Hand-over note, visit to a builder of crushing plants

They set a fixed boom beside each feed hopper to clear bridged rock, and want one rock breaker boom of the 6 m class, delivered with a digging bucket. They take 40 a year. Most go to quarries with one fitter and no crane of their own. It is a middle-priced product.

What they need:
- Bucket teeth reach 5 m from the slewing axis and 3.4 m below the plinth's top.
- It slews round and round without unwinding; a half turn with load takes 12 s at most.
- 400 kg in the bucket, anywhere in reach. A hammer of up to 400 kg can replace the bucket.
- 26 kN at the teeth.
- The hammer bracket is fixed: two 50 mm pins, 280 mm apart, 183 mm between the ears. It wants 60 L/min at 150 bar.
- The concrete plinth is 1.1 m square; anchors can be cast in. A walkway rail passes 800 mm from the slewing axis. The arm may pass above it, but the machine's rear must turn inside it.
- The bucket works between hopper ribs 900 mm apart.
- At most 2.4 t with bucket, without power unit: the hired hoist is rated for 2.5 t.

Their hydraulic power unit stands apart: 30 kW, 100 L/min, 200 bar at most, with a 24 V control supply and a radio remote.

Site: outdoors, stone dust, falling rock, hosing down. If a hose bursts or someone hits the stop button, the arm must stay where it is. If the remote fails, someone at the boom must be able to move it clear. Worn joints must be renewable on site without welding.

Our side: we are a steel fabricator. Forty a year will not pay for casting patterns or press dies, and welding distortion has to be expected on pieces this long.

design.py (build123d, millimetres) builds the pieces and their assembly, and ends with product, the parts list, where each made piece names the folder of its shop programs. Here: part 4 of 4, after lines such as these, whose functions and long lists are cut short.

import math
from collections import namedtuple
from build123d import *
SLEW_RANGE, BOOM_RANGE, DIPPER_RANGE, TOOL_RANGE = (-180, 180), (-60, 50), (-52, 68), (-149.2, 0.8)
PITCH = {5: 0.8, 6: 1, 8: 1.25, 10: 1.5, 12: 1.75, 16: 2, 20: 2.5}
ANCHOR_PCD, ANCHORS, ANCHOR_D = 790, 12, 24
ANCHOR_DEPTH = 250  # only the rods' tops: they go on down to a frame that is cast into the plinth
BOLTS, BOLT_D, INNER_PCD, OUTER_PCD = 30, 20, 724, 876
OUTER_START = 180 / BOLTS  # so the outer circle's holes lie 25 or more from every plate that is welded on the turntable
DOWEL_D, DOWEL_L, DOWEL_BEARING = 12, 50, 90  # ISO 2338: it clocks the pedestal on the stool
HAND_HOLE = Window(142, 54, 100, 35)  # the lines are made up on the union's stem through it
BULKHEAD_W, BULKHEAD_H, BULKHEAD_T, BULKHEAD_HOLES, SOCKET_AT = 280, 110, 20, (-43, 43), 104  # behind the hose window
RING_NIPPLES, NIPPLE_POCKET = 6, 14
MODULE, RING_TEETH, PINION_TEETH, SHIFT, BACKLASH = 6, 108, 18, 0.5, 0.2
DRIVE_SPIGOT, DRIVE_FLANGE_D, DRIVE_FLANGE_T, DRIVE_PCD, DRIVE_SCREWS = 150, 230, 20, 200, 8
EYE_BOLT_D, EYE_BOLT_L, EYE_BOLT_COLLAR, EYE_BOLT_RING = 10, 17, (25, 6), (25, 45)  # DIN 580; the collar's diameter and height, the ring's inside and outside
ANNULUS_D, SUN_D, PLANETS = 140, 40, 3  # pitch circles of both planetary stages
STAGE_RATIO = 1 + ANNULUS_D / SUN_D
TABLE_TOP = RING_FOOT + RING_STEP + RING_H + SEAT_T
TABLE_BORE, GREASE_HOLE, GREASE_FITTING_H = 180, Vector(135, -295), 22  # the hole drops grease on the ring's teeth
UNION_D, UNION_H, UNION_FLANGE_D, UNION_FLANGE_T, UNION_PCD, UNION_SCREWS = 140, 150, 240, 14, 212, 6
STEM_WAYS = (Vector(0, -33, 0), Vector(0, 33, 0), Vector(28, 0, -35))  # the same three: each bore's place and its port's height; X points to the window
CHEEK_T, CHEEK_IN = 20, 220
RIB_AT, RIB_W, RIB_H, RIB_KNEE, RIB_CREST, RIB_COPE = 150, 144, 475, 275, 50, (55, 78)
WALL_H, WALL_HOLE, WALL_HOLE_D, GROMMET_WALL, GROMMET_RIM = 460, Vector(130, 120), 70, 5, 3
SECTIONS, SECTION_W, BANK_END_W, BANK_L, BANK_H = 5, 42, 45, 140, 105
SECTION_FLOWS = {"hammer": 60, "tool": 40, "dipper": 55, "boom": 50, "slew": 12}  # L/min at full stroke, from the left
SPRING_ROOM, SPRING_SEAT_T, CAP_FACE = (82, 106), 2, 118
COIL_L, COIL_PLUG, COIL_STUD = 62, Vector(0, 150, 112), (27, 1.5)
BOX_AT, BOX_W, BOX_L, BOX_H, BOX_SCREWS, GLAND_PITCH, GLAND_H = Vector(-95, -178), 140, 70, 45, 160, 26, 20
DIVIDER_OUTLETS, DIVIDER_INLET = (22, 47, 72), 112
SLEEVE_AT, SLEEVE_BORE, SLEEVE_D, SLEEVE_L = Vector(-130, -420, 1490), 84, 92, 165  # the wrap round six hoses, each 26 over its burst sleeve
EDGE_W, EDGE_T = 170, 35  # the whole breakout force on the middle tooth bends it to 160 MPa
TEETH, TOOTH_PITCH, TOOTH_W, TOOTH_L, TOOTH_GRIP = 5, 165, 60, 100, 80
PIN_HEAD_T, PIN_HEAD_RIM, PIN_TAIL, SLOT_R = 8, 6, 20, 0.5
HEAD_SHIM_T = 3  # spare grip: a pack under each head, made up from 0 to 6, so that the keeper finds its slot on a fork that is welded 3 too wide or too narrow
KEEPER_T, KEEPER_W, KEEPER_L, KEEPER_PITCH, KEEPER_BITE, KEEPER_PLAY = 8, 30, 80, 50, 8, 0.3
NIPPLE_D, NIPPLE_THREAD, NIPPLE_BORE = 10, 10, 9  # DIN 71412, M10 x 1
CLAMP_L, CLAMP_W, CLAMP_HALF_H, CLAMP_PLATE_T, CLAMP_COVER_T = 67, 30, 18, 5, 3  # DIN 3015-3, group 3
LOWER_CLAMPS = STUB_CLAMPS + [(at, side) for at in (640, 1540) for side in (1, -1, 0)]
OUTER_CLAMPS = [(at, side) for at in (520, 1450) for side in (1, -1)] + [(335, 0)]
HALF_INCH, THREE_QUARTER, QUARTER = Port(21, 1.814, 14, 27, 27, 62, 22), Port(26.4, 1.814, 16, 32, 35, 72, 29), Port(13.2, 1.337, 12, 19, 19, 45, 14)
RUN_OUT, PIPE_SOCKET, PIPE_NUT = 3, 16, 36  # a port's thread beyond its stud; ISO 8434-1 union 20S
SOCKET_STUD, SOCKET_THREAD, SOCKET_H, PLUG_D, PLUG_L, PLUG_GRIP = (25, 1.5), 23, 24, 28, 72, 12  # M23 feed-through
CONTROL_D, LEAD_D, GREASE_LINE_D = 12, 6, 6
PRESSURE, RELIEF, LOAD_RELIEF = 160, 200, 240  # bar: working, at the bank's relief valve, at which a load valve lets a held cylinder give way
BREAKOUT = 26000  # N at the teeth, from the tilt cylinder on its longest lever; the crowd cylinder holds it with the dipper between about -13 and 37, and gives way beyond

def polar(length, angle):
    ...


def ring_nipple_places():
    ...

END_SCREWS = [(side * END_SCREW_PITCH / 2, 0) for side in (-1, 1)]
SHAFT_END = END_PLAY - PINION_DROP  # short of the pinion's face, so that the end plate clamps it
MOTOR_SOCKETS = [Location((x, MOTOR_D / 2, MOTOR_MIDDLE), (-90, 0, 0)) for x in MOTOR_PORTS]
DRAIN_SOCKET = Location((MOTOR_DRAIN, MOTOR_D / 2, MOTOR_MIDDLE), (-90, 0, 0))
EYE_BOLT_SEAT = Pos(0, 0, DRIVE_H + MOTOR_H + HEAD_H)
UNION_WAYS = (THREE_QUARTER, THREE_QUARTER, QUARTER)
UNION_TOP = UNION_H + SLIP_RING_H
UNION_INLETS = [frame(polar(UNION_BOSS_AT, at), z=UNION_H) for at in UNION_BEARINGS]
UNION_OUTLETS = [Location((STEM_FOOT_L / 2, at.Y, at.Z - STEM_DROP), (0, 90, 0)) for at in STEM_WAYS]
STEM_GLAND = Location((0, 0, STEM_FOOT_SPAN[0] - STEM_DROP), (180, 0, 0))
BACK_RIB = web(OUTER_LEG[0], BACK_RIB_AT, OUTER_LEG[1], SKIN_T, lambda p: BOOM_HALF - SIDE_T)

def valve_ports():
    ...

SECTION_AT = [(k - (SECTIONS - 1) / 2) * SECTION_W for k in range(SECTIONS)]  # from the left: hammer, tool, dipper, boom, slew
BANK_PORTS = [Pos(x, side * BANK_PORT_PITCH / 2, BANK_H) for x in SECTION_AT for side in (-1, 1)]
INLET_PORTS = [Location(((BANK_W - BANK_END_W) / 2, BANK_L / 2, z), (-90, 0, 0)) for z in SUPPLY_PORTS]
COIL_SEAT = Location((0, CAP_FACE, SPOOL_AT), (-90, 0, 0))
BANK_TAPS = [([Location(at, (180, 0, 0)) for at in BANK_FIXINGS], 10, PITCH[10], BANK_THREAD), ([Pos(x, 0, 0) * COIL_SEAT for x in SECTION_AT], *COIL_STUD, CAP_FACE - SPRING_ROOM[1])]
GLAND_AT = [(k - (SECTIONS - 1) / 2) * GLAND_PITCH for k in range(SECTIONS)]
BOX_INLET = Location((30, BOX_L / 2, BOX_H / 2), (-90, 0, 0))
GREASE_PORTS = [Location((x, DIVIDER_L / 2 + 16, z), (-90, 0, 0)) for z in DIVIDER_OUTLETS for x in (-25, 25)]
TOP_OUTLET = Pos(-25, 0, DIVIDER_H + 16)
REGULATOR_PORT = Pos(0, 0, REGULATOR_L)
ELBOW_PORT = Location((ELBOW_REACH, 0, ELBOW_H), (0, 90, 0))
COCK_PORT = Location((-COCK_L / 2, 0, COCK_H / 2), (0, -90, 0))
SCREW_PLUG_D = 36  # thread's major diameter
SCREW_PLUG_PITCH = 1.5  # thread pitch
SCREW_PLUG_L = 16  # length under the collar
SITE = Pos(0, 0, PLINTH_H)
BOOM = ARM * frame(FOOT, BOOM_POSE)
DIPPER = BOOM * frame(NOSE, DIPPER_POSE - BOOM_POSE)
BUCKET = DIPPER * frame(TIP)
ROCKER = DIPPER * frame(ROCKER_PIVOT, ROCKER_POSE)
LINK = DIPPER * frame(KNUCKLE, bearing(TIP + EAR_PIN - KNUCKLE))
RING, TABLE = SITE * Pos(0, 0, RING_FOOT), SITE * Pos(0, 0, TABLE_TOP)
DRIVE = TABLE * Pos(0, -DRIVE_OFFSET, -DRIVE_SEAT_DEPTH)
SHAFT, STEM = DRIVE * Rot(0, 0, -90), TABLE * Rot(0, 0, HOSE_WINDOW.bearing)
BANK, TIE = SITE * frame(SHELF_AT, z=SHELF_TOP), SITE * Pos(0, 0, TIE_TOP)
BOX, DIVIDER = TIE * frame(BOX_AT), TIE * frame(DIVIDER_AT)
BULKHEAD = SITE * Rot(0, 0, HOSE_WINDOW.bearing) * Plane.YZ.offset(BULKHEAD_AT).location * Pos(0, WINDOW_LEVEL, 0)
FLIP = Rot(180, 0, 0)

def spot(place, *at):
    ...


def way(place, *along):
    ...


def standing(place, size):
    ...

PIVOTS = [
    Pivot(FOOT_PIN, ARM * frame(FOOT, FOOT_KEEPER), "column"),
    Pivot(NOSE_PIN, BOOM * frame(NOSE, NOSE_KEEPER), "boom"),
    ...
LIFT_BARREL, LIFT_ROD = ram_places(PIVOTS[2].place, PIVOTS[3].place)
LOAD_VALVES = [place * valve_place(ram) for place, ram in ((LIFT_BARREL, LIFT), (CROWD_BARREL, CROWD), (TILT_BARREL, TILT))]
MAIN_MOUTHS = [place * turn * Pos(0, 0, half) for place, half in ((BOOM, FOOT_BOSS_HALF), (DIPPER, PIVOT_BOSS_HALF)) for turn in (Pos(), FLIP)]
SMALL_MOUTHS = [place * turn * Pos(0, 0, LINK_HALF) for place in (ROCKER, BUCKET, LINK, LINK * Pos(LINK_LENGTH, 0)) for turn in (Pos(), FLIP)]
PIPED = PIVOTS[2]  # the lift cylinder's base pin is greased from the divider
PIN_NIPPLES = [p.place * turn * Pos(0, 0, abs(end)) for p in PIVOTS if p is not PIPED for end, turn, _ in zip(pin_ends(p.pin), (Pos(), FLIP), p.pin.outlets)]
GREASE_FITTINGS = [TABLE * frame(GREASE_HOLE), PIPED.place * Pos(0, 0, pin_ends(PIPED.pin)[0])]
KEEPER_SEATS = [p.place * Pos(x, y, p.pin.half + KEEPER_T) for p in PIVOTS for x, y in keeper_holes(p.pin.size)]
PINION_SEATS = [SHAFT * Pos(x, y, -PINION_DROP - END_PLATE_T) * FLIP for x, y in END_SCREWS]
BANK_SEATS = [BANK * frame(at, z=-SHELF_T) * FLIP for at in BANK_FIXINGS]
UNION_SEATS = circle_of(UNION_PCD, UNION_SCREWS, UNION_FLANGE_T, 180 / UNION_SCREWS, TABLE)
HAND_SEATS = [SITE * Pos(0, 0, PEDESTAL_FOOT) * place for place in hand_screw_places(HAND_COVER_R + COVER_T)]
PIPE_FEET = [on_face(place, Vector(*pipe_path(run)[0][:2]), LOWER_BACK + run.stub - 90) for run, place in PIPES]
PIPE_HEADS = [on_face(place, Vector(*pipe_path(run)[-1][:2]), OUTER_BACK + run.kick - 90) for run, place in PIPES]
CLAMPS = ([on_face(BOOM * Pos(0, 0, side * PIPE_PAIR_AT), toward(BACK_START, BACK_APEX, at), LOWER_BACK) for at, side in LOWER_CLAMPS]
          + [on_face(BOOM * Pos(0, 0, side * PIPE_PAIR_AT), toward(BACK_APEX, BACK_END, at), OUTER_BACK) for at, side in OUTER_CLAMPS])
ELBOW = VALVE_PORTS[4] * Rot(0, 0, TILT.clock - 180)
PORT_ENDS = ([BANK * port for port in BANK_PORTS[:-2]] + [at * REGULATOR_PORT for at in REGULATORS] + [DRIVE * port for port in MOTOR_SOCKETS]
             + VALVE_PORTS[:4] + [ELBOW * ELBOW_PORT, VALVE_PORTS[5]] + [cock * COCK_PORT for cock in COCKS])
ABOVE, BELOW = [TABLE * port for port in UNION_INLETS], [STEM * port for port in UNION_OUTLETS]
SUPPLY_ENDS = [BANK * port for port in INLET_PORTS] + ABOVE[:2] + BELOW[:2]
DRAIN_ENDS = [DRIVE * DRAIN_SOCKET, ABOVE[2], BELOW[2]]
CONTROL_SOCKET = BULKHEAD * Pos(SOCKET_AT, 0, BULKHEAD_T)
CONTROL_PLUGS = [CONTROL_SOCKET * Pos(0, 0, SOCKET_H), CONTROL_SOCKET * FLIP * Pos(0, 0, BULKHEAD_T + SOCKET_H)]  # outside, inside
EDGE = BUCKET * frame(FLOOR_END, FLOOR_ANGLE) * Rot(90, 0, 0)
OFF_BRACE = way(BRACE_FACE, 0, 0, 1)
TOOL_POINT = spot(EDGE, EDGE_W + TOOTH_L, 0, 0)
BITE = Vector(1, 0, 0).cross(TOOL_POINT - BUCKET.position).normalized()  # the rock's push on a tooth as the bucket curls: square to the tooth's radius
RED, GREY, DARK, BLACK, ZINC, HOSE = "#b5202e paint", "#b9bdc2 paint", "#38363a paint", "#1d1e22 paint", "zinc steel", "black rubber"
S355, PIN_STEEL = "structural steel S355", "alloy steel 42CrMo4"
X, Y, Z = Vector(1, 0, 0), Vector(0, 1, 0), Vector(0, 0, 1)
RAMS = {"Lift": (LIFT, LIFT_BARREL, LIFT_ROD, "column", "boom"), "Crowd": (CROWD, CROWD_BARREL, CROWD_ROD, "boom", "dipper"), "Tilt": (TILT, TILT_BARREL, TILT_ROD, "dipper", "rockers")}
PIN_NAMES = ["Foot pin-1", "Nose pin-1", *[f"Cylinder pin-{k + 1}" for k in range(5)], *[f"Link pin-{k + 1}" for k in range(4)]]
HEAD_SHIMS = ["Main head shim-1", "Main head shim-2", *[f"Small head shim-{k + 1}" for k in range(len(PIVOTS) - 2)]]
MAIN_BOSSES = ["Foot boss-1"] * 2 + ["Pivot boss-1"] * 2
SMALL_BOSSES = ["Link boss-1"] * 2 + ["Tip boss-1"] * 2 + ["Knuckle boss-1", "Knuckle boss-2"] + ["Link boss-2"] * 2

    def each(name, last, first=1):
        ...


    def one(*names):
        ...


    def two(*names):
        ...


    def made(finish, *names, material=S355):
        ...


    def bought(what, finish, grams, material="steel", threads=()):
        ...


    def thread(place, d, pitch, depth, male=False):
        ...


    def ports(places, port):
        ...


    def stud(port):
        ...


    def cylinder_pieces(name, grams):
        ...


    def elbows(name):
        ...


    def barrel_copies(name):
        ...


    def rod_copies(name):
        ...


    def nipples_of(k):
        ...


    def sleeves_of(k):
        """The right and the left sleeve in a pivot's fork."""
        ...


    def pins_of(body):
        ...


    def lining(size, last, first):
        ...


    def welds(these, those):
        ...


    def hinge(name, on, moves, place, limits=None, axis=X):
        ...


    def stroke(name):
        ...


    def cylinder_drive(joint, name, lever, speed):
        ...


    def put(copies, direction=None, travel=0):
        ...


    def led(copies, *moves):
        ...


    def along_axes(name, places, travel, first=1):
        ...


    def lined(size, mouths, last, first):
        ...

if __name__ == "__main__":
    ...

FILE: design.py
    def sleeved(*pivots):
        return [put(copy, side, 90) for k in pivots for copy, side in zip(sleeves_of(k), (X, -X))]

    def sleeved_rocker(n, side):
        name = f"sleeved rocker {n}"
        return [{"group": name, "steps": [put(f"Rocker-{n}"), *[put(sleeves_of(k)[n - 1], side, 90) for k in (7, 8)]]}, put(f"@{name}", side, 50)]

    def pinned(k):
        p = PIVOTS[k]
        length, shimmed = 2 * p.pin.half + PIN_TAIL + 2, f"shimmed pin {k + 1}"
        return [{"group": shimmed, "steps": [put(PIN_NAMES[k]), put(HEAD_SHIMS[k], X, length + HEAD_SHIM_T)]},
                led(f"@{shimmed}", -X * length, Y * 300) if p is PIPED else put(f"@{shimmed}", -X, length + 200),
                led(f"Keeper-{k + 1}", way(p.place, 0, KEEPER_L, 0) if k == 4 else way(p.place, KEEPER_BITE + 2, 0, 0), X * 100),
                *[put(each(name, 2 * k + 2, 2 * k + 1), X, 60) for name in ("Lock washer", "Keeper bolt")],
                *[put(copy, side, 30) for copy, side in zip(nipples_of(k), (X, -X))]]

    def cylinder_group(name, k):
        out = way(LOAD_VALVES[k], 0, 0, 1)
        return {"group": f"{name.lower()} cylinder", "steps": [
            put(barrel_copies(name) + rod_copies(name)), put(each("Eye bearing", 2 * k + 2, 2 * k + 1), X, 80), put(f"Load valve-{k + 1}", out, 80),
            put(each("Load valve screw", 4 * k + 4, 4 * k + 1), out, 70), *[put(copy, way(ELBOW, 0, 0, 1), 30) for copy in elbows(name)],
            *along_axes("Port hose end", PORT_ENDS[12 + 2 * k:14 + 2 * k], 30, 13 + 2 * k)]}

    def mouth(body, place, length):
        return body, spot(place, 0, 0, length), way(place, 0, 0, 1)

    def line(d, start, *stations, finish=HOSE):
        """A hose or cable from one mouth, by way of (body, point[, direction]), into another."""
        stations = [start, *[(s[0], Vector(s[1]), *map(Vector, s[2:])) for s in stations[:-1]], (*stations[-1][:2], -stations[-1][2])]
        heading = lambda k: (stations[k][1] - stations[k - 1][1]).normalized() + (stations[k + 1][1] - stations[k][1]).normalized()
        return {"d": d, "finish": finish, "through": [[s[0], s[1], (s[2] if len(s) > 2 else heading(k)).normalized()] for k, s in enumerate(stations)]}

    def via(body, point, *direction):
        """A station, measured from the middle of the plinth."""
        return body, spot(SITE, *point), *direction

    def on(body, *points):
        return [via(body, p) for p in points]

    def port_mouth(k, body):
        return mouth(body, PORT_ENDS[k], HALF_INCH.length)

    def pipe_mouth(place):
        return mouth("boom", place, HALF_INCH.length)

    def arch(k, slot, *over):
        """From a work port, up through the wrap and over to its pipe on the boom."""
        inside = SLEEVE_AT + polar(SLEEVE_BORE / 3, slot)
        return line(HALF_INCH.hose, port_mouth(k, "column"), via("column", inside - Z * 10, Z), via("column", inside + Z * (SLEEVE_L + 10), Z),
                    *on("column", over[0]), *on("boom", *over[1:]), pipe_mouth(PIPE_FEET[k]))

    def through_wall(across, up):
        """Two stations in the front wall's grommet."""
        return [via("column", (WALL_HOLE.X + across, y, TABLE_TOP + WALL_HOLE.Y + up), Y) for y in (RIB_AT - 10, RIB_AT + CHEEK_T + 10)]

    def feed_line(k, start, *stations):
        """From the valve bank or the motor to the top of the union."""
        port = UNION_WAYS[k]
        return line(port.hose, mouth("column", start, port.length), *on("column", *stations), mouth("column", ABOVE[k], port.length))

    def to_plinth(d, over, reach, heading):
        """A line's last two stations, on its way to the power unit."""
        return via("base", over), via("base", polar(reach, heading) + Z * d / 2, polar(-1, heading))

    def site_hose(k, in_grommet, *onward):
        """From the union's stem, straight out through the bulkhead."""
        port = UNION_WAYS[k]
        return line(port.hose, mouth("base", BELOW[k], port.length), ("base", spot(BULKHEAD, *in_grommet, BULKHEAD_T), TO_WINDOW), *to_plinth(port.hose, *onward))

    RING_UNIT = "slewing bearing 920 x 644 x 100, four-point contact, internal gear module 6, 108 teeth"
    DRIVE_UNIT = "hydraulic slew drive: 32 cm3 axial piston motor, counterbalance valve, wet disc brake, planetary reducer 20.25:1"
    BANK_UNIT = ("five-section proportional valve bank, 100 L/min, relief 200 bar, spools for " + ", ".join(f"{use} {flow}" for use, flow in SECTION_FLOWS.items())
                 + " L/min, hammer section at 150 bar with free return, 24 V twin coils 1.2 A, closed spool ends")
    UNION_UNIT = "rotary union with long stem, G 3/4, G 3/4 and G 1/4, 250 bar, with 12-way slip ring, 24 V 10 A"
    DIVIDER_UNIT = "progressive grease divider, three sections cross-ported to two outlets, with indicator"
    CLAMP_UNIT = "twin pipe clamp DIN 3015-3, group 3, 20 mm: "
    RING_COPIES = one("Inner ring", "Outer ring", "Ball set", "Lower lip seal", "Upper lip seal")
    BANK_COPIES = one("Valve bank") + [copy for name in ("Valve coil", "Valve spool", "Centring spring") for copy in each(name, SECTIONS)]
    DRIVE_FIXED = one("Drive housing", "Shaft seal", "Brake piston", "Motor case", "Motor head") + two("Taper bearing cup", "Brake plate")
    DRIVE_OUTPUT = one("Output shaft") + each("Output planet", PLANETS) + two("Taper bearing cone")
    DRIVE_MIDDLE = one("Input carrier") + each("Input planet", PLANETS)
    CHEEKS, BOOM_SIDES, BOOM_SKINS = one("Right cheek", "Left cheek"), one("Right boom side", "Left boom side"), one("Boom back", "Boom belly")
    FORKS = [CHEEKS, *[two(name) for name in ("Nose plate", "Column lug", "Lift lug", "Crowd lug", "Heel lug", "Heel lug", "Rocker", "Rocker", "Bucket ear", "Bucket ear")]]  # in the pivots' order
    BOOM_WEBS = one("Foot diaphragm", "Knee diaphragm", "Outer diaphragm", "Back rib", "Nose diaphragm", "Boom end plate")
    PIPE_COPIES = two("Hammer pipe", "Tilt pipe") + one("Crowd pipe", "Crowd rod pipe")
    PIPE_PAIRS = {1: ["Hammer pipe-1", "Tilt pipe-1"], -1: ["Hammer pipe-2", "Tilt pipe-2"], 0: PIPE_COPIES[4:]}
    CLAMPED = [[f"Clamp plug-{k}", f"Tilt pipe-{k}"] for k in (1, 2)] + [PIPE_PAIRS[side] for _, side in (LOWER_CLAMPS + OUTER_CLAMPS)[2:]]
    TO_WINDOW, TO_HAND_HOLE = way(STEM, 1, 0, 0), way(STEM, 0, 1, 0)
    BOOM_UP, LOWER_UP, OUTER_UP = way(BOOM, 0, 1, 0), way(CLAMPS[0], 0, 0, 1), way(CLAMPS[-1], 0, 0, 1)
    N_CLAMPS, N_LOWER = len(CLAMPS), len(LOWER_CLAMPS)
    OTHER_WASHERS = each("Lock washer", len(KEEPER_SEATS + PINION_SEATS + BANK_SEATS + UNION_SEATS), len(KEEPER_SEATS) + 1)
    PINION_WASHERS, BANK_WASHERS, UNION_WASHERS = OTHER_WASHERS[:2], OTHER_WASHERS[2:-UNION_SCREWS], OTHER_WASHERS[-UNION_SCREWS:]
    COLUMN_NIPPLES = each("Grease nipple", len(PIN_NIPPLES) + RING_NIPPLES + 1, len(PIN_NIPPLES) + 1)  # the ring's, then the divider's

    def on_clamps(name, travel, first=0):
        return [put(each(name, first + N_LOWER, first + 1), LOWER_UP, travel), put(each(name, first + N_CLAMPS, first + N_LOWER + 1), OUTER_UP, travel)]

    product = {
        "name": "Fixed hydraulic pedestal boom, 6 m class, with digging bucket",
        "yearly": 40,
        "pieces": {
            **made("#4a4340 paint", "Anchor plate", "Stool drum", "Stool gusset", "Stool flange"),
            **made(GREY, "Base flange", "Pedestal drum", "Ring flange", "Bulkhead", "Union stay", "Turntable", "Right cheek", "Left cheek", "Cheek boss", "Side rib", "Front wall", "Rear tie",
                   "Shelf bracket", "Valve shelf", "Column lug", "Deck ledge", "Hand hole cover"),
            **made(DARK, "Access cover", "Bucket shell", "Bucket brace", "Bucket gusset", "Bucket side", "Side wear plate", "Bucket eye", "Bucket ear"),
            **made(RED, "Right boom side", "Left boom side", "Boom back", "Boom belly", "Foot diaphragm", "Knee diaphragm", "Outer diaphragm", "Nose diaphragm", "Boom end plate",
                   "Back rib", "Lifting eye", "Foot boss", "Nose plate", "Lift lug", "Crowd lug", "Dipper side", "Dipper back", "Dipper belly", "Dipper diaphragm", "Pivot boss", "Tip boss",
                   "Link boss", "Heel lug", "Wear strip", "Valve pad", "Rocker", "Knuckle boss", "Link bar", "Link web"),
            **made(RED, "Hammer pipe", "Tilt pipe", "Crowd pipe", "Crowd rod pipe", material="mild steel S235"),
            **made(RED, "Hose guard", "Hose guide", material="mild steel S235"),
            **made(DARK, "Cutting edge", material="wear steel 450 HB"),
            **made("stainless steel", "Rating plate", material="stainless steel 304"),
            **made("steel", "Pinion", material="case-hardening steel 16MnCr5"),
            **made(ZINC, "Keeper", "Pinion end plate"),
            **made("ground steel", "Foot pin", "Nose pin", "Cylinder pin", "Link pin", "Foot sleeve", "Nose sleeve", "Lug sleeve", material=PIN_STEEL),
            **made("bronze", "Main bush", "Small bush", material="phosphor bronze"),
            # Screws of M16 and over are class 10.9 and torqued, the flange's on full-height nuts of class 10 and washers of 300 HV; those without a lock washer are set with thread-locker.
            "Anchor rod": {"bought": f"ROD M{ANCHOR_D}x{ANCHOR_DEPTH}"}, "Anchor washer": {"bought": "ISO7089 M24"}, "Anchor nut": {"bought": "ISO4032 M24"},
            "Flange bolt": {"bought": "ISO4017 M20x90", "finish": "blackened steel"}, "Flange nut": {"bought": "ISO4032 M20", "finish": "blackened steel"},
            "Flange washer": {"bought": "ISO7089 M20", "finish": "blackened steel"}, "Dowel": {"bought": f"ISO2338 {DOWEL_D}x{DOWEL_L}"}, "Deck screw": {"bought": "ISO4762 M16x40"},
            "Ring screw": {"bought": "ISO4762 M20x110"}, "Ring bolt": {"bought": "ISO4017 M20x120"}, "Drive screw": {"bought": "ISO4762 M16x45"},
            "Pinion screw": {"bought": "ISO4762 M10x25"}, "Union screw": {"bought": "ISO4762 M10x30"}, "Keeper bolt": {"bought": "ISO4017 M10x25"}, "Bank screw": {"bought": "ISO4762 M10x25"},
            "Clamp bolt": {"bought": "ISO4017 M8x40"}, "Load valve screw": {"bought": "ISO4762 M8x55"}, "Shut-off screw": {"bought": "ISO4762 M8x50"},
            "Box screw": {"bought": "ISO4762 M6x16"}, "Cover screw": {"bought": "ISO7380 M8x16"}, "Rating screw": {"bought": "ISO7380 M5x10"}, "Hand hole screw": {"bought": "ISO7380 M8x16"},
            "Lock washer": bought("wedge-lock washer pair M10, DIN 25201-4", ZINC, 2.3), **dict.fromkeys(("Drive washer", "Deck washer"), bought("wedge-lock washer pair M16, DIN 25201-4", ZINC, 7)),
            "Eye bolt": bought("eye bolt DIN580 M10, 230 kg", ZINC, 93, "forged steel C15E", [thread(Pos(), EYE_BOLT_D, PITCH[EYE_BOLT_D], EYE_BOLT_L, male=True)]),
            "Screw plug": bought("screw plug DIN908 M36x1.5, steel, hexagon socket 19", ZINC, 146.1, "mild steel S235",
                                 [thread(Pos(0, 0, -1.5 * SCREW_PLUG_PITCH), SCREW_PLUG_D, SCREW_PLUG_PITCH, SCREW_PLUG_L - 1.5 * SCREW_PLUG_PITCH, male=True)]),
            "Wall grommet": bought("hose grommet for a 70 hole in 20 plate, 60 bore", HOSE, 38, "rubber NBR"),
            "Union housing": bought(UNION_UNIT, BLACK, 16500, "ductile iron", ports(UNION_INLETS[:2], THREE_QUARTER) + ports(UNION_INLETS[2:], QUARTER)),
            "Union stem": bought(UNION_UNIT, "ground steel", 27000, threads=ports(UNION_OUTLETS[:2], THREE_QUARTER) + ports(UNION_OUTLETS[2:], QUARTER)),
            "Inner ring": bought(RING_UNIT, GREY, 93500, "42CrMo4"),
            "Outer ring": bought(RING_UNIT, GREY, 92500, "42CrMo4", [thread(place, NIPPLE_D, 1, NIPPLE_THREAD) for place in ring_nipple_places()]),
            "Ball set": bought(RING_UNIT, "ground steel", 14600, "bearing steel 100Cr6"),
            "Lower lip seal": bought(RING_UNIT, HOSE, 100, "rubber NBR"), "Upper lip seal": bought(RING_UNIT, HOSE, 100, "rubber NBR"),
            "Drive housing": bought(DRIVE_UNIT, BLACK, 22000, "ductile iron"), "Motor case": bought(DRIVE_UNIT, BLACK, 2400, "ductile iron"),
            "Motor head": bought(DRIVE_UNIT, BLACK, 3600, "ductile iron", ports(MOTOR_SOCKETS, HALF_INCH) + ports([DRAIN_SOCKET], QUARTER)
                                 + [thread(EYE_BOLT_SEAT, EYE_BOLT_D, PITCH[EYE_BOLT_D], EYE_BOLT_L + RUN_OUT)]),
            "Output shaft": bought(DRIVE_UNIT, "ground steel", 4700, threads=[thread(Pos(x, y, SHAFT_END) * FLIP, 10, PITCH[10], 27) for x, y in END_SCREWS]),
            "Output planet": bought(DRIVE_UNIT, "steel", 520), "Input carrier": bought(DRIVE_UNIT, "steel", 1700), "Input planet": bought(DRIVE_UNIT, "steel", 370),
            "Taper bearing cup": bought(DRIVE_UNIT, "ground steel", 210), "Taper bearing cone": bought(DRIVE_UNIT, "ground steel", 420),
            "Shaft seal": bought(DRIVE_UNIT, HOSE, 45, "rubber NBR"), "Brake plate": bought(DRIVE_UNIT, "steel", 250), "Brake piston": bought(DRIVE_UNIT, "steel", 1200),
            "Motor rotor": bought(DRIVE_UNIT, "ground steel", 3400),
            **cylinder_pieces("Lift", (32800, 6100, 23600, 4800)), **cylinder_pieces("Crowd", (23800, 4900, 16000, 3800)), **cylinder_pieces("Tilt", (19800, 3100, 12900, 4100)),
            "Eye bearing": bought("spherical plain bearing GE 50 ES-2RS, 50 x 75 x 35, with spacers", "steel", 800),
            "Load valve": bought(f"double over-centre load-holding valve, flanged, G 1/2, set to relieve at {LOAD_RELIEF} bar", BLACK, 2000, threads=ports(valve_ports(), HALF_INCH)),
            "Valve bank": bought(BANK_UNIT, "#2a3338 paint", 29000, "cast iron", ports(BANK_PORTS, HALF_INCH) + ports(INLET_PORTS, THREE_QUARTER)
                                 + [thread(place, *tap) for places, *tap in BANK_TAPS for place in places]),
            "Valve coil": bought(BANK_UNIT, "black plastic", 700, threads=[thread(COIL_SEAT, *COIL_STUD, CAP_FACE - SPRING_ROOM[1], male=True)]),
            "Valve spool": bought(BANK_UNIT, "ground steel", 300), "Centring spring": bought(BANK_UNIT, "steel", 25, "spring steel"),
            "Flow regulator": bought(f"in-line flow regulator G 1/2, pressure-compensated, fixed at {SECTION_FLOWS['slew']} L/min, free return, 250 bar", ZINC, 200,
                                     threads=stud(HALF_INCH) + ports([REGULATOR_PORT], HALF_INCH)),
            "Port elbow": bought("adjustable elbow adapter G 1/2, male to female, with lock nut, ISO 1179-3", ZINC, 200, threads=stud(HALF_INCH) + ports([ELBOW_PORT], HALF_INCH)),
            "Junction box": bought("junction box IP66 with 24 V terminal strip and six cable glands", "#55595e paint", 450, "aluminium"),
            "Grease divider": bought(DIVIDER_UNIT, ZINC, 3200, threads=[thread(Pos(0, 0, DIVIDER_INLET), NIPPLE_D, 1, NIPPLE_THREAD)]), "Indicator cap": bought(DIVIDER_UNIT, "yellow plastic", 6, "PP"),
            "Shut-off valve": bought("high-pressure shut-off valve G 1/2 with blanking cap, 350 bar", RED, 1300, threads=ports([COCK_PORT], HALF_INCH)),
            "Clamp plate": bought(CLAMP_UNIT + "weld plate", RED, 85, threads=[thread(Pos(0, 0, CLAMP_PLATE_T + 12), 8, PITCH[8], CLAMP_PLATE_T + 12)]),
            "Clamp half": bought(CLAMP_UNIT + "body half", "black plastic", 22, "PP"), "Clamp cover": bought(CLAMP_UNIT + "cover plate", ZINC, 45),
            "Clamp plug": bought(CLAMP_UNIT + "blanking plug", "black plastic", 8, "PP"),
            "Port hose end": bought("crimped hose end DN12 with swivel nut on a sealed G 1/2 stud", ZINC, 190, threads=stud(HALF_INCH)),
            "Pipe hose end": bought("crimped hose end DN12 with cutting-ring union 20S for 20 mm tube", ZINC, 330),
            "Supply hose end": bought("crimped hose end DN19 with swivel nut on a sealed G 3/4 stud", ZINC, 330, threads=stud(THREE_QUARTER)),
            "Drain hose end": bought("crimped hose end DN6 with swivel nut on a sealed G 1/4 stud", ZINC, 75, threads=stud(QUARTER)),
            "Control socket": bought("keyed control feed-through M23, 12 poles, 24 V 8 A, IP67", "nickel", 110, "brass",
                                     [thread(Pos(), *SOCKET_STUD, BULKHEAD_T, male=True),
                                      *[thread(CONTROL_SOCKET.inverse() * at, SOCKET_THREAD, 1, PLUG_GRIP, male=True) for at in CONTROL_PLUGS]]),
            "Control plug": bought("keyed control plug M23 with cable grip, 12 poles, 24 V 8 A, IP67", "nickel", 120, "brass", [thread(Pos(), SOCKET_THREAD, 1, PLUG_GRIP)]),
            "Grease nipple": bought("grease nipple M10x1, DIN 71412 A, straight", ZINC, 6.1, ZINC, [thread(Pos(), NIPPLE_D, 1, 5.5, male=True)]),
            "Grease fitting": bought("straight tube union for 6 mm grease line, M10 x 1 stud", ZINC, 25, threads=[thread(Pos(), NIPPLE_D, 1, 8, male=True)]),
            "Main dust seal": bought("pivot dust seal 60 x 75 x 4", "blue plastic", 10, "polyurethane rubber"),
            "Small dust seal": bought("pivot dust seal 50 x 62 x 4", "blue plastic", 7, "polyurethane rubber"),
            "Main shim": bought("pivot shim washer 60 x 100 x 1", "steel", 39), "Small shim": bought("pivot shim washer 50 x 85 x 1", "steel", 29),
            "Main head shim": bought("pack of three shim rings 60 x 75 x 1, DIN 988", "steel", 37), "Small head shim": bought("pack of three shim rings 50 x 62 x 1, DIN 988", "steel", 24),
            "Tooth": bought(f"forged weld-on bucket tooth for a {EDGE_T} mm edge", DARK, 2700, "low-alloy weldable steel"),
        },
        "bodies": {
            "base": one("Anchor plate"),
            "column": [*one("Outer ring", "Upper lip seal", "Turntable", "Front wall", "Rear tie", "Valve shelf", "Access cover", "Rating plate", "Junction box",
                            "Grease divider", "Indicator cap", "Union housing", "Screw plug", "Wall grommet", "Eye bolt"), *CHEEKS, *DRIVE_FIXED, *pins_of("column"),
                       *two("Cheek boss", "Side rib", "Deck ledge", "Shelf bracket", "Column lug", "Rating screw", "Grease fitting", "Drain hose end"), *each("Ring bolt", BOLTS),
                       *each("Cover screw", 4), *each("Drive screw", DRIVE_SCREWS), *each("Drive washer", DRIVE_SCREWS), *BANK_COPIES, *each("Bank screw", 4), *BANK_WASHERS,
                       *each("Box screw", 4), *each("Union screw", UNION_SCREWS), *UNION_WASHERS, *each("Deck screw", 4), *each("Deck washer", 4), *each("Supply hose end", 4),
                       *each("Port hose end", 12), *two("Flow regulator"), *COLUMN_NIPPLES],
            "pinion": DRIVE_OUTPUT + one("Pinion", "Pinion end plate") + two("Pinion screw") + PINION_WASHERS,
            "first stage": DRIVE_MIDDLE,
            "slew rotor": one("Motor rotor"),
            "boom": [*BOOM_SIDES, *BOOM_SKINS, *BOOM_WEBS, *one("Foot boss", "Lifting eye"), *two("Nose plate", "Hose guide", "Lift lug", "Crowd lug", "Clamp plug"), *PIPE_COPIES, *pins_of("boom"), *lining("Main", 2, 1),
                     *each("Clamp plate", N_CLAMPS), *each("Clamp half", 2 * N_CLAMPS), *each("Clamp cover", N_CLAMPS), *each("Clamp bolt", N_CLAMPS), *each("Pipe hose end", 12)],
            "dipper": [*one("Dipper back", "Dipper belly", "Dipper diaphragm", "Pivot boss", "Tip boss", "Link boss", "Hose guard"), *two("Dipper side", "Heel lug", "Wear strip", "Valve pad", "Shut-off valve"),
                       *each("Shut-off screw", 4), *pins_of("dipper"), *lining("Main", 4, 3), *lining("Small", 4, 1), *each("Port hose end", 20, 19)],
            "rockers": two("Rocker") + pins_of("rockers"),
            "link": [*two("Knuckle boss", "Link bar"), "Link web-1", "Link boss-2", *lining("Small", 8, 5)],
            "bucket": one("Bucket shell", "Bucket brace", "Cutting edge") + two("Bucket gusset", "Bucket side", "Side wear plate", "Bucket eye", "Bucket ear") + each("Tooth", TEETH) + pins_of("bucket"),
            **{f"{name.lower()} barrel": [*barrel_copies(name), f"Eye bearing-{2 * k + 1}", f"Load valve-{k + 1}", *each("Load valve screw", 4 * k + 4, 4 * k + 1),
                                          *elbows(name), *each("Port hose end", 14 + 2 * k, 13 + 2 * k)] for k, name in enumerate(RAMS)},
            **{f"{name.lower()} rod": [*rod_copies(name), f"Eye bearing-{2 * k + 2}"] for k, name in enumerate(RAMS)},
        },

        "joins": [
            *welds(one("Stool drum"), one("Anchor plate", "Stool flange")), *welds(each("Stool gusset", ANCHORS), one("Anchor plate", "Stool drum")),
            *welds(one("Pedestal drum"), one("Base flange", "Ring flange", "Bulkhead", "Union stay")), ["Dowel-1", "Stool flange-1", "press"],
            *welds(one("Turntable"), CHEEKS + one("Front wall") + two("Side rib", "Column lug")), *welds(CHEEKS, one("Front wall")),
            *[[cheek_copy, f"{name}-{k + 1}", "weld"] for k, cheek_copy in enumerate(CHEEKS) for name in ("Cheek boss", "Side rib", "Deck ledge")],
            *welds(two("Column lug"), one("Front wall")), *welds(two("Shelf bracket"), one("Rear tie", "Valve shelf")),
            *welds(BOOM_SIDES, BOOM_SKINS + BOOM_WEBS), *welds(BOOM_WEBS + two("Lift lug"), one("Boom belly")), *welds(one("Foot boss"), BOOM_SIDES + BOOM_SKINS),
            *[[side, f"Nose plate-{k + 1}", "weld"] for k, side in enumerate(BOOM_SIDES)], *welds(two("Nose plate"), BOOM_SKINS),
            *welds(two("Crowd lug"), one("Outer diaphragm", "Back rib")), *welds(two("Crowd lug") + each("Clamp plate", N_CLAMPS) + one("Boom end plate", "Lifting eye"), one("Boom back")),
            *welds(two("Dipper side"), one("Dipper back", "Dipper belly", "Dipper diaphragm", "Pivot boss", "Tip boss", "Link boss")),
            *welds(one("Dipper belly"), one("Dipper back", "Tip boss") + two("Heel lug", "Wear strip")), *welds(one("Dipper back"), one("Dipper diaphragm", "Tip boss") + two("Heel lug")),
            *[[f"Dipper side-{k}", f"Valve pad-{k}", "weld"] for k in (1, 2)], *[[f"Link bar-{k}", f"Knuckle boss-{k}", "weld"] for k in (1, 2)],
            *welds(two("Link bar"), ["Link web-1", "Link boss-2"]), *welds(one("Dipper side"), one("Hose guard")), *[[f"Nose plate-{k}", f"Hose guide-{k}", "weld"] for k in (1, 2)],
            *welds(one("Bucket shell"), two("Bucket side", "Bucket ear", "Bucket eye")), *welds(one("Cutting edge"), one("Bucket shell") + two("Bucket side") + each("Tooth", TEETH)),
            *welds(two("Bucket gusset"), one("Bucket shell", "Bucket brace")),
            *welds(one("Bucket brace"), one("Bucket shell") + two("Bucket side")), *[[f"Bucket side-{k}", f"Side wear plate-{k}", "weld"] for k in (1, 2)],
            *[[f"{size} {part}-{k + 1}", boss_copy, "press"] for size, bosses in (("Main", MAIN_BOSSES), ("Small", SMALL_BOSSES)) for k, boss_copy in enumerate(bosses) for part in ("bush", "dust seal")],
            *[[f"Eye bearing-{2 * k + 1 + end}", f"{name} {part}-1", "press"] for k, name in enumerate(RAMS) for end, part in enumerate(("barrel", "eye"))],
            *[[f"{name} wiper-1", f"{name} gland-1", "press"] for name in RAMS],
            *[[copy, fork, "press"] for k, forks in enumerate(FORKS) for copy, fork in zip(sleeves_of(k), forks)], *[[f"Foot sleeve-{k}", f"Cheek boss-{k}", "press"] for k in (1, 2)],
            *[[held, f"Clamp half-{N_CLAMPS + k + 1}", "clamp"] for k, both in enumerate(CLAMPED) for held in both],
            *[[f"Pipe hose end-{k + 1}", pipe_copy, "crimp"] for k, pipe_copy in enumerate(PIPE_COPIES * 2)],  # cutting rings, drawn up by their nuts
        ],
        "joints": [
            hinge("slew", "base", "column", RING, SLEW_RANGE, Z),  # one whole turn: with the union nothing stops it from going on
            hinge("boom", "column", "boom", BOOM, BOOM_RANGE),
            hinge("dipper", "boom", "dipper", DIPPER, DIPPER_RANGE),
            hinge("tool", "dipper", "bucket", BUCKET, TOOL_RANGE),
            *[hinge(name, "column", name, DRIVE, axis=Z) for name in ("pinion", "first stage", "slew rotor")],
            hinge("rockers", "dipper", "rockers", ROCKER),
            hinge("link", "rockers", "link", LINK),
            *[hinge(f"{name.lower()} swing", base, f"{name.lower()} barrel", place) for name, (_, place, _, base, _) in RAMS.items()],
            *map(stroke, RAMS),  # their cushioned ends are the arm's stops
        ],
        "loops": [{"between": ["link", "bucket"], "at": PIVOTS[9].place.position, "axis": X},
                  *[{"between": [f"{name.lower()} rod", head], "at": place.position, "axis": X} for name, (_, _, place, _, head) in RAMS.items()]],
        "couples": [
            {"follows": "pinion", "drive": "slew", "ratio": -RING_TEETH / PINION_TEETH, "between": one("Pinion", "Inner ring")},
            {"follows": "first stage", "drive": "pinion", "ratio": STAGE_RATIO, "between": one("Input carrier", "Output planet"), "unit": True},
            {"follows": "slew rotor", "drive": "first stage", "ratio": STAGE_RATIO, "between": one("Motor rotor", "Input planet"), "unit": True},
        ],
        "drives": [
            # 32 cm3 at 160 bar gives 81 N m; through 20.25 x 108 / 18 at 82% that is 8,000 N m.
            # 12 L/min, less 3% of leakage, is 364 rpm and 18 degrees a second, from which the loaded arm stops in 6 degrees.
            {"joint": "slew", "by": one("Motor case", "Motor rotor"), "rated": 8000, "peak": 10000, "speed": 18, "brake": True},
            # Each cylinder is rated pushing, on its mean lever. The levers are 206 to 537, 191 to 385 and 123 to 310, and a pull is 0.6 to 0.7 of a push;
            # at the worst place, arm and payload ask 153, 150 and 111 of the 160 bar
            cylinder_drive("boom", "Lift", 420, 12), cylinder_drive("dipper", "Crowd", 320, 20), cylinder_drive("tool", "Tilt", 230, 30),
        ],
        "tools": [{"on": "Tooth-3", "at": TOOL_POINT, "payload_kg": 400}],  # the middle tooth; the payload lies further in
        # Oil: the 30 kW power unit (apart) has a variable pump of 100 L/min, relieved at 200 bar. Its pressure, return and drain hoses run unbroken to the rotary union's stem.
        #   From the left the bank's sections feed the hammer lines (pipes, capped at the shut-off valves), the tilt cylinder, the crowd cylinder, the lift cylinder and the slew motor.
        #   The hammer gets 60 L/min at 150 bar, and its return passes no spool on its way to the tank, which leaves about 8 bar behind it.
        #   Each spool is sized for its axis's speed. A regulator in each slew port holds the motor to 12 L/min at any pressure, however far the spool moves.
        #   Each cylinder's load valve is its brake, and lets it give way at 240 bar, under its 250; the motor's work ports also release the slew brake through a shuttle in its head.
        #   The wrap round the six arches is fast to nothing: it leans forward with them as the boom goes down, and at the lowest each has over 100 to spare.
        # 24 V DC from the cabinet (apart), fused there at 8 A: control plug, feed-through, second plug, 12 x 1 mm2 cable, slip ring, junction box, one 3-core lead to each twin coil.
        #   Nine cores feed the windings (two to each axis and one to the hammer; 1.2 A each, five at most at a time), and three are their return. No mains reaches the arm.
        # Each stop button, on the remote, the pendant and the cabinet, drops the pump's contactor and this rail: spools centre, load valves shut, the brake sets.
        # If the radio fails, a wired pendant outside the rail (apart) feeds the same cores from its own amplifier. A key switch in the cabinet changes over, and bridges only the radio's stop button; the pendant's is always live.
        # There are no encoders and no board on the arm.
        # Every pressure hose on the column and the arm wears a woven burst sleeve, about 4 over the hose's diameter, which is left out here.
        "cables": [
            arch(0, 210, (-60, -360, 1950), (-5, -125, 2065), (90, 75, 1965)),
            arch(1, 150, (-155, -335, 1930), (-135, -125, 2070), (-115, 75, 1965)),
            arch(2, 270, (-65, -410, 1830), (40, -260, 1890), (50, -60, 1770)),
            arch(3, 90, (-145, -340, 1840), (-165, -185, 1885), (-140, -35, 1775)),
            arch(4, 330, (-55, -380, 1820), (25, -245, 1850), (50, -85, 1715)),
            arch(5, 30, (-105, -345, 1840), (-95, -185, 1880), (-75, -30, 1735)),
            line(SLEEVE_D, via("column", SLEEVE_AT, Z), via("column", SLEEVE_AT + Z * SLEEVE_L, -Z), finish="#d5dcd6 plastic"),
            line(HALF_INCH.hose, port_mouth(6, "column"), *on("column", (-10, -415, 1460), (80, -290, 1510), (165, -160, 1390), (155, -75, 1065), (145, -30, 755)),
                 *through_wall(14, -5), via("column", (160, 395, 670)), via("lift barrel", (125, 630, 950)), port_mouth(13, "lift barrel")),
            line(HALF_INCH.hose, port_mouth(7, "column"), *on("column", (-20, -370, 1425), (70, -255, 1480), (145, -140, 1390), (130, -100, 1100), (120, -20, 740)),
                 *through_wall(-14, -5), via("column", (130, 400, 685)), via("lift barrel", (90, 620, 930)), port_mouth(12, "lift barrel")),
            line(HALF_INCH.hose, port_mouth(8, "column"), *on("column", (15, -425, 1410), (80, -315, 1450), (140, -180, 1360), (40, 10, 1110), (10, 0, 925)), port_mouth(11, "column")),
            line(HALF_INCH.hose, port_mouth(9, "column"), *on("column", (0, -365, 1405), (20, -245, 1450), (45, -85, 1365), (15, 0, 1140), (-10, 20, 1020), (-30, -40, 885)), port_mouth(10, "column")),
            line(HALF_INCH.hose, pipe_mouth(PIPE_HEADS[4]), *on("boom", (-5, 1855, 2665), (-110, 2015, 2555)), port_mouth(14, "crowd barrel")),
            line(HALF_INCH.hose, pipe_mouth(PIPE_HEADS[5]), *on("boom", (-110, 1985, 2525)), port_mouth(15, "crowd barrel")),
            # The tilt hoses (1,530 and 1,280 long) and the hammer hoses (1,350 and 1,490) run through the guides and cross the joint outboard of the nose pin.
            # Over the dipper's whole range they stay slack, even 4% shorter under pressure. The right tilt hose passes outside the guard and loops up into its valve
            line(HALF_INCH.hose, pipe_mouth(PIPE_HEADS[2]), via("boom", (205, 3070, 1890)), *on("dipper", (185, 3110, 1605), (140, 3085, 1375), (165, 3205, 1190)),
                 via("tilt barrel", (130, 3375, 1185)), port_mouth(17, "tilt barrel")),
            line(HALF_INCH.hose, pipe_mouth(PIPE_HEADS[3]), via("boom", (-205, 3095, 1895)), *on("dipper", (-255, 3435, 1705), (-225, 3530, 1480)), port_mouth(16, "tilt barrel")),
            line(HALF_INCH.hose, pipe_mouth(PIPE_HEADS[0]), via("boom", (230, 3075, 1900)), *on("dipper", (125, 3325, 1635), (100, 3200, 1300)), port_mouth(18, "dipper")),
            line(HALF_INCH.hose, pipe_mouth(PIPE_HEADS[1]), via("boom", (-230, 3095, 1890)),
                 *on("dipper", (-180, 3170, 1670), (-180, 2905, 1395), (-165, 2900, 1285), (-135, 2965, 1205)), port_mouth(19, "dipper")),
            feed_line(0, SUPPLY_ENDS[1], (40, -5, 975)), feed_line(1, SUPPLY_ENDS[0], (50, -110, 1035)), feed_line(2, DRAIN_ENDS[0], (37, -120, 828), (41, -87, 791)),
            site_hose(0, (STEM_WAYS[0].Y, 0), (425, 470, 265), 1080, 46), site_hose(1, (STEM_WAYS[1].Y, 0), (350, 505, 135), 920, 54), site_hose(2, (-56, -16), (460, 400, 155), 940, 37),
            line(CONTROL_D, mouth("column", BOX * BOX_INLET, GLAND_H), *on("column", (-50, -15, 935)), mouth("column", TABLE, UNION_TOP + GLAND_H)),
            line(CONTROL_D, mouth("base", STEM * STEM_GLAND, GLAND_H), *on("base", (-45, 35, 150), (-90, 120, 180)), mouth("base", CONTROL_PLUGS[1], PLUG_L - PLUG_GRIP)),
            line(CONTROL_D, mouth("base", CONTROL_PLUGS[0], PLUG_L - PLUG_GRIP), *to_plinth(CONTROL_D, (235, 525, 185), 800, 66)),
            *[line(LEAD_D, mouth("column", BANK * Pos(x, COIL_PLUG.Y), COIL_PLUG.Z), ("column", spot(BANK, (x + gland) / 2, COIL_PLUG.Y + 55, COIL_PLUG.Z + 45), Y),
                   mouth("column", BOX * Pos(gland, 0, BOX_H), GLAND_H)) for x, gland in zip(SECTION_AT, GLAND_AT)],
            line(GREASE_LINE_D, mouth("column", DIVIDER * TOP_OUTLET, 0), *on("column", (130, -220, 1170), (155, -170, 1130), (175, -105, 1015), (160, -190, 795)),
                 mouth("column", GREASE_FITTINGS[0], GREASE_FITTING_H), finish="black plastic"),
            line(GREASE_LINE_D, mouth("column", DIVIDER * GREASE_PORTS[2], 0), *on("column", (135, -135, 1052), (170, -85, 995), (160, 40, 795)), through_wall(0, 22)[0],
                 *on("column", (135, 210, 680), (140, 275, 680), (130, 325, 680)), mouth("column", GREASE_FITTINGS[1], GREASE_FITTING_H), finish="black plastic"),
        ],
        "order": [
            {"group": "stool", "steps": [
                put("Anchor plate-1"), put("Stool drum-1", Z, 50), put(each("Stool gusset", ANCHORS), Z, 160), put("Stool flange-1", Z, 50), put("Dowel-1", Z, 60)]},
            {"group": "pedestal", "steps": [
                put("Base flange-1"), put("Pedestal drum-1", Z, 50), put(one("Bulkhead", "Union stay"), Z, 150), put("Ring flange-1", Z, 50),
                put(each("Wall grommet", 3, 2) + one("Control socket"), TO_WINDOW, 150)]},
            {"group": "column", "steps": [
                put("Turntable-1"), put("Front wall-1", Z, 50), put(two("Column lug"), Y, 100), put(CHEEKS, Z, 500), put("Side rib-1", X, 100), put("Side rib-2", -X, 100),
                put(two("Cheek boss"), Z, 200), put(two("Deck ledge"), -Y, 200), *sleeved(0, 2), put("Screw plug-1", Z, 40), put("Wall grommet-1", Y, 40), put("Grease fitting-1", Z, 40)]},
            {"group": "deck", "steps": [
                put("Rear tie-1"), put(two("Shelf bracket"), Z, 60), put("Valve shelf-1", Z, 60), put(BANK_COPIES, Z, 100), put(BANK_WASHERS, -Z, 80), put(each("Bank screw", 4), -Z, 80),
                put("Junction box-1", Z, 250), put(one("Grease divider", "Indicator cap"), Z, 250), put(each("Box screw", 4), Z, 60), put(COLUMN_NIPPLES[-1], Z, 30),
                put(two("Flow regulator"), Z, 30), *along_axes("Port hose end", PORT_ENDS[:10], 30), put(two("Supply hose end"), Y, 30)]},
            {"group": "union", "steps": [put(one("Union housing", "Union stem")), put(each("Supply hose end", 4, 3) + ["Drain hose end-2"], Z, 30)]},
            {"group": "slew drive", "steps": [
                put(DRIVE_FIXED + DRIVE_OUTPUT + DRIVE_MIDDLE + one("Motor rotor")), put("Eye bolt-1", Z, 30), put("Pinion-1", -Z, 90), put("Pinion end plate-1", -Z, 30),
                put(PINION_WASHERS, -Z, 20), put(two("Pinion screw"), -Z, 50)]},
            {"group": "boom", "steps": [
                put("Boom belly-1"), put(BOOM_WEBS, BOOM_UP, 100), put(two("Crowd lug"), way(standing(BOOM, BACK_RIB), 1, 0, 0), 150),
                put("Right boom side-1", X, 100), put("Left boom side-1", -X, 100), put("Foot boss-1", way(BOOM, -1, -1, 0), 150), led("Boom back-1", OUTER_UP * 170, BOOM_UP * 200),
                put("Nose plate-1", X, 50), put("Nose plate-2", -X, 50), put("Hose guide-1", X, 50), put("Hose guide-2", -X, 50), put(two("Lift lug"), -BOOM_UP, 300), put("Lifting eye-1", BOOM_UP, 100),
                *sleeved(1, 3, 4), *on_clamps("Clamp plate", 50), *lined("Main", MAIN_MOUTHS, 2, 1), *on_clamps("Clamp half", 50), put(PIPE_COPIES, BOOM_UP, 400), put(two("Clamp plug"), LOWER_UP, 50),
                *on_clamps("Clamp half", 50, N_CLAMPS), *on_clamps("Clamp cover", 50), *on_clamps("Clamp bolt", 60), *along_axes("Pipe hose end", PIPE_FEET + PIPE_HEADS, 30)]},
            {"group": "dipper", "steps": [
                # The heel lugs pull the back off the sides: from the heel to the diaphragm these seams get a 6 fillet inside and out, before the pivot boss and the belly go in
                put("Dipper back-1"), put("Dipper diaphragm-1", -Y, 50), put("Dipper side-1", X, 50), put("Dipper side-2", -X, 50), put(one("Pivot boss", "Link boss"), X, 250),
                put("Tip boss-1", -Z, 100), put("Dipper belly-1", -Y, 100), put(two("Heel lug"), Y + Z, 200), *sleeved(5, 6), put(one("Valve pad", "Hose guard"), X, 50), put("Valve pad-2", -X, 50),
                put(two("Wear strip"), -Y, 50), *lined("Main", MAIN_MOUTHS, 4, 3), *lined("Small", SMALL_MOUTHS, 4, 1)]},
            {"group": "link", "steps": [
                put("Link web-1"), put("Link bar-1", X, 50), put("Link bar-2", -X, 50), put("Link boss-2", way(LINK, 1, 0, 0), 80), put(two("Knuckle boss"), way(LINK, -1, 0, 0), 80),
                *lined("Small", SMALL_MOUTHS, 8, 5)]},
            {"group": "bucket", "steps": [
                put("Bucket shell-1"), put(two("Bucket gusset"), OFF_BRACE, 50), led("Bucket brace-1", OFF_BRACE * 30, X * 800),
                put("Cutting edge-1", way(EDGE, 1, 0, 0), 50), put("Bucket side-1", X, 50), put("Bucket side-2", -X, 50), put(two("Bucket ear"), Z - Y, 200), *sleeved(9, 10),
                put("Side wear plate-1", X, 50), put("Side wear plate-2", -X, 50), put(two("Bucket eye"), Z, 50), put(each("Tooth", TEETH), way(EDGE, 1, 0, 0), 120)]},
            *[cylinder_group(name, k) for k, name in enumerate(RAMS)],
            put(each("Anchor rod", ANCHORS)), put("@stool", Z, 100),
            *[led(f"{name}-{k + 1}", Z * 45, polar(120, k * 360 / ANCHORS)) for name in ("Anchor washer", "Anchor nut") for k in range(ANCHORS)],
            put("@pedestal", Z, 100),
            *[led(f"Flange washer-{k + 1}", Z * 10, polar(150, k * 360 / BOLTS)) for k in range(BOLTS)],
            *[led(f"Flange bolt-{k + 1}", Z * 95, polar(150, k * 360 / BOLTS)) for k in range(BOLTS)],
            *[led(f"{name}-{first + k}", -Z * 29, polar(150, k * 360 / BOLTS)) for name, first in (("Flange washer", BOLTS + 1), ("Flange nut", 1)) for k in range(BOLTS)],
            put(RING_COPIES, Z, 100), put(each("Ring screw", BOLTS), Z, 150), *along_axes("Grease nipple", ring_nipple_places(), 40, len(PIN_NIPPLES) + 1),
            put("@column", Z, 100), *[led(f"Ring bolt-{k + 1}", -Z * 125, polar(150, OUTER_START + k * 360 / BOLTS)) for k in range(BOLTS)],
            # Union and drive are lowered on the hoist while the column is open above.
            put("@union", Z, 1050), put(UNION_WASHERS, Z, 300), put(each("Union screw", UNION_SCREWS), Z, 300),
            put("@slew drive", Z, 850), put(each("Drive washer", DRIVE_SCREWS), Z, 350), put(each("Drive screw", DRIVE_SCREWS), Z, 350),
            put(each("Port hose end", 12, 11) + one("Drain hose end"), Y, 30),
            put("@deck", Z, 300), put(each("Deck washer", 4), -Z, 60), put(each("Deck screw", 4), -Z, 60),
            led("Drain hose end-3", TO_WINDOW * 20, TO_HAND_HOLE * 400), put(each("Supply hose end", 6, 5), TO_WINDOW, 400),
            led("Control plug-2", TO_WINDOW * -120, TO_HAND_HOLE * 400), put("Control plug-1", TO_WINDOW, 100),
            led("Hand hole cover-1", polar(10, HAND_HOLE.bearing), Z * 3, polar(200, HAND_HOLE.bearing)), *along_axes("Hand hole screw", HAND_SEATS, 20),
            put("@lift cylinder", way(LIFT_BARREL, 1, 0, 0), 300), *pinned(2), put("Grease fitting-2", X, 30),
            put("@boom", Z, 400), put(two("Main shim"), Z - Y * 0.5, 250), *pinned(0), *pinned(3),
            put("@dipper", Y, 400), put(each("Main shim", 4, 3), Y, 150), *pinned(1),
            put("@crowd cylinder", OUTER_UP, 300), *pinned(4), *pinned(5),
            put("@tilt cylinder", Y, 300), *pinned(6), put("@link", Y, 200), put(each("Small shim", 1) + ["Small shim-5"], X, 50), put(["Small shim-2", "Small shim-6"], -X, 50),
            *sleeved_rocker(1, X), *sleeved_rocker(2, -X), *pinned(7), *pinned(8),
            put("@bucket", Y - Z, 400), put(each("Small shim", 4, 3), -Y, 150), put(each("Small shim", 8, 7), Y + Z, 150), *pinned(9), *pinned(10),
            put("Shut-off valve-1", X, 60), put("Shut-off valve-2", -X, 60), put(two("Shut-off screw"), X, 70), put(each("Shut-off screw", 4, 3), -X, 70),
            *along_axes("Port hose end", PORT_ENDS[18:], 30, 19),
            put("Access cover-1", X, 50), put(each("Cover screw", 4), X, 40), put("Rating plate-1", X, 50), put(two("Rating screw"), X, 40),
        ],
        "show": [{"move": {"boom": 8, "dipper": 50}, "seconds": 1.2}, {"move": {"boom": -12, "tool": -25}, "seconds": 1}, {"move": {"dipper": -5, "boom": -5, "tool": -115}, "seconds": 1.5},
                 {"move": {"boom": 38, "dipper": 0, "tool": -145}, "seconds": 1.2}, {"move": {"slew": -90}, "seconds": 1.4}, {"move": {"dipper": 25, "tool": -10}, "seconds": 1},
                 {"move": {"slew": 0, "boom": 0, "dipper": 0, "tool": 0}, "seconds": 1.5}],
        "stands": False,
        "mounted": one("Anchor plate") + each("Anchor rod", ANCHORS),  # on the concrete plinth, which is left out
        "digs": one("Bucket shell", "Bucket brace", "Cutting edge") + two("Bucket side", "Side wear plate") + each("Tooth", TEETH),
        "carries": [{"on": one("Bucket shell"), "newtons": 4000}],
        "spec": {"grams": 1950000, "volts": 24,
                 "loads": [{"in": "Hammer pipe-1", "bar": RELIEF}, {"on": "Tooth-3", "newtons": BREAKOUT, "way": BITE, "at": TOOL_POINT}],
                 "flows": [{"of": "oil", "bar": RELIEF, "in": spot(BELOW[0], 0, 0, 60), "out": spot(ABOVE[0], 0, 0, 60), "bore": 12}]},
    }
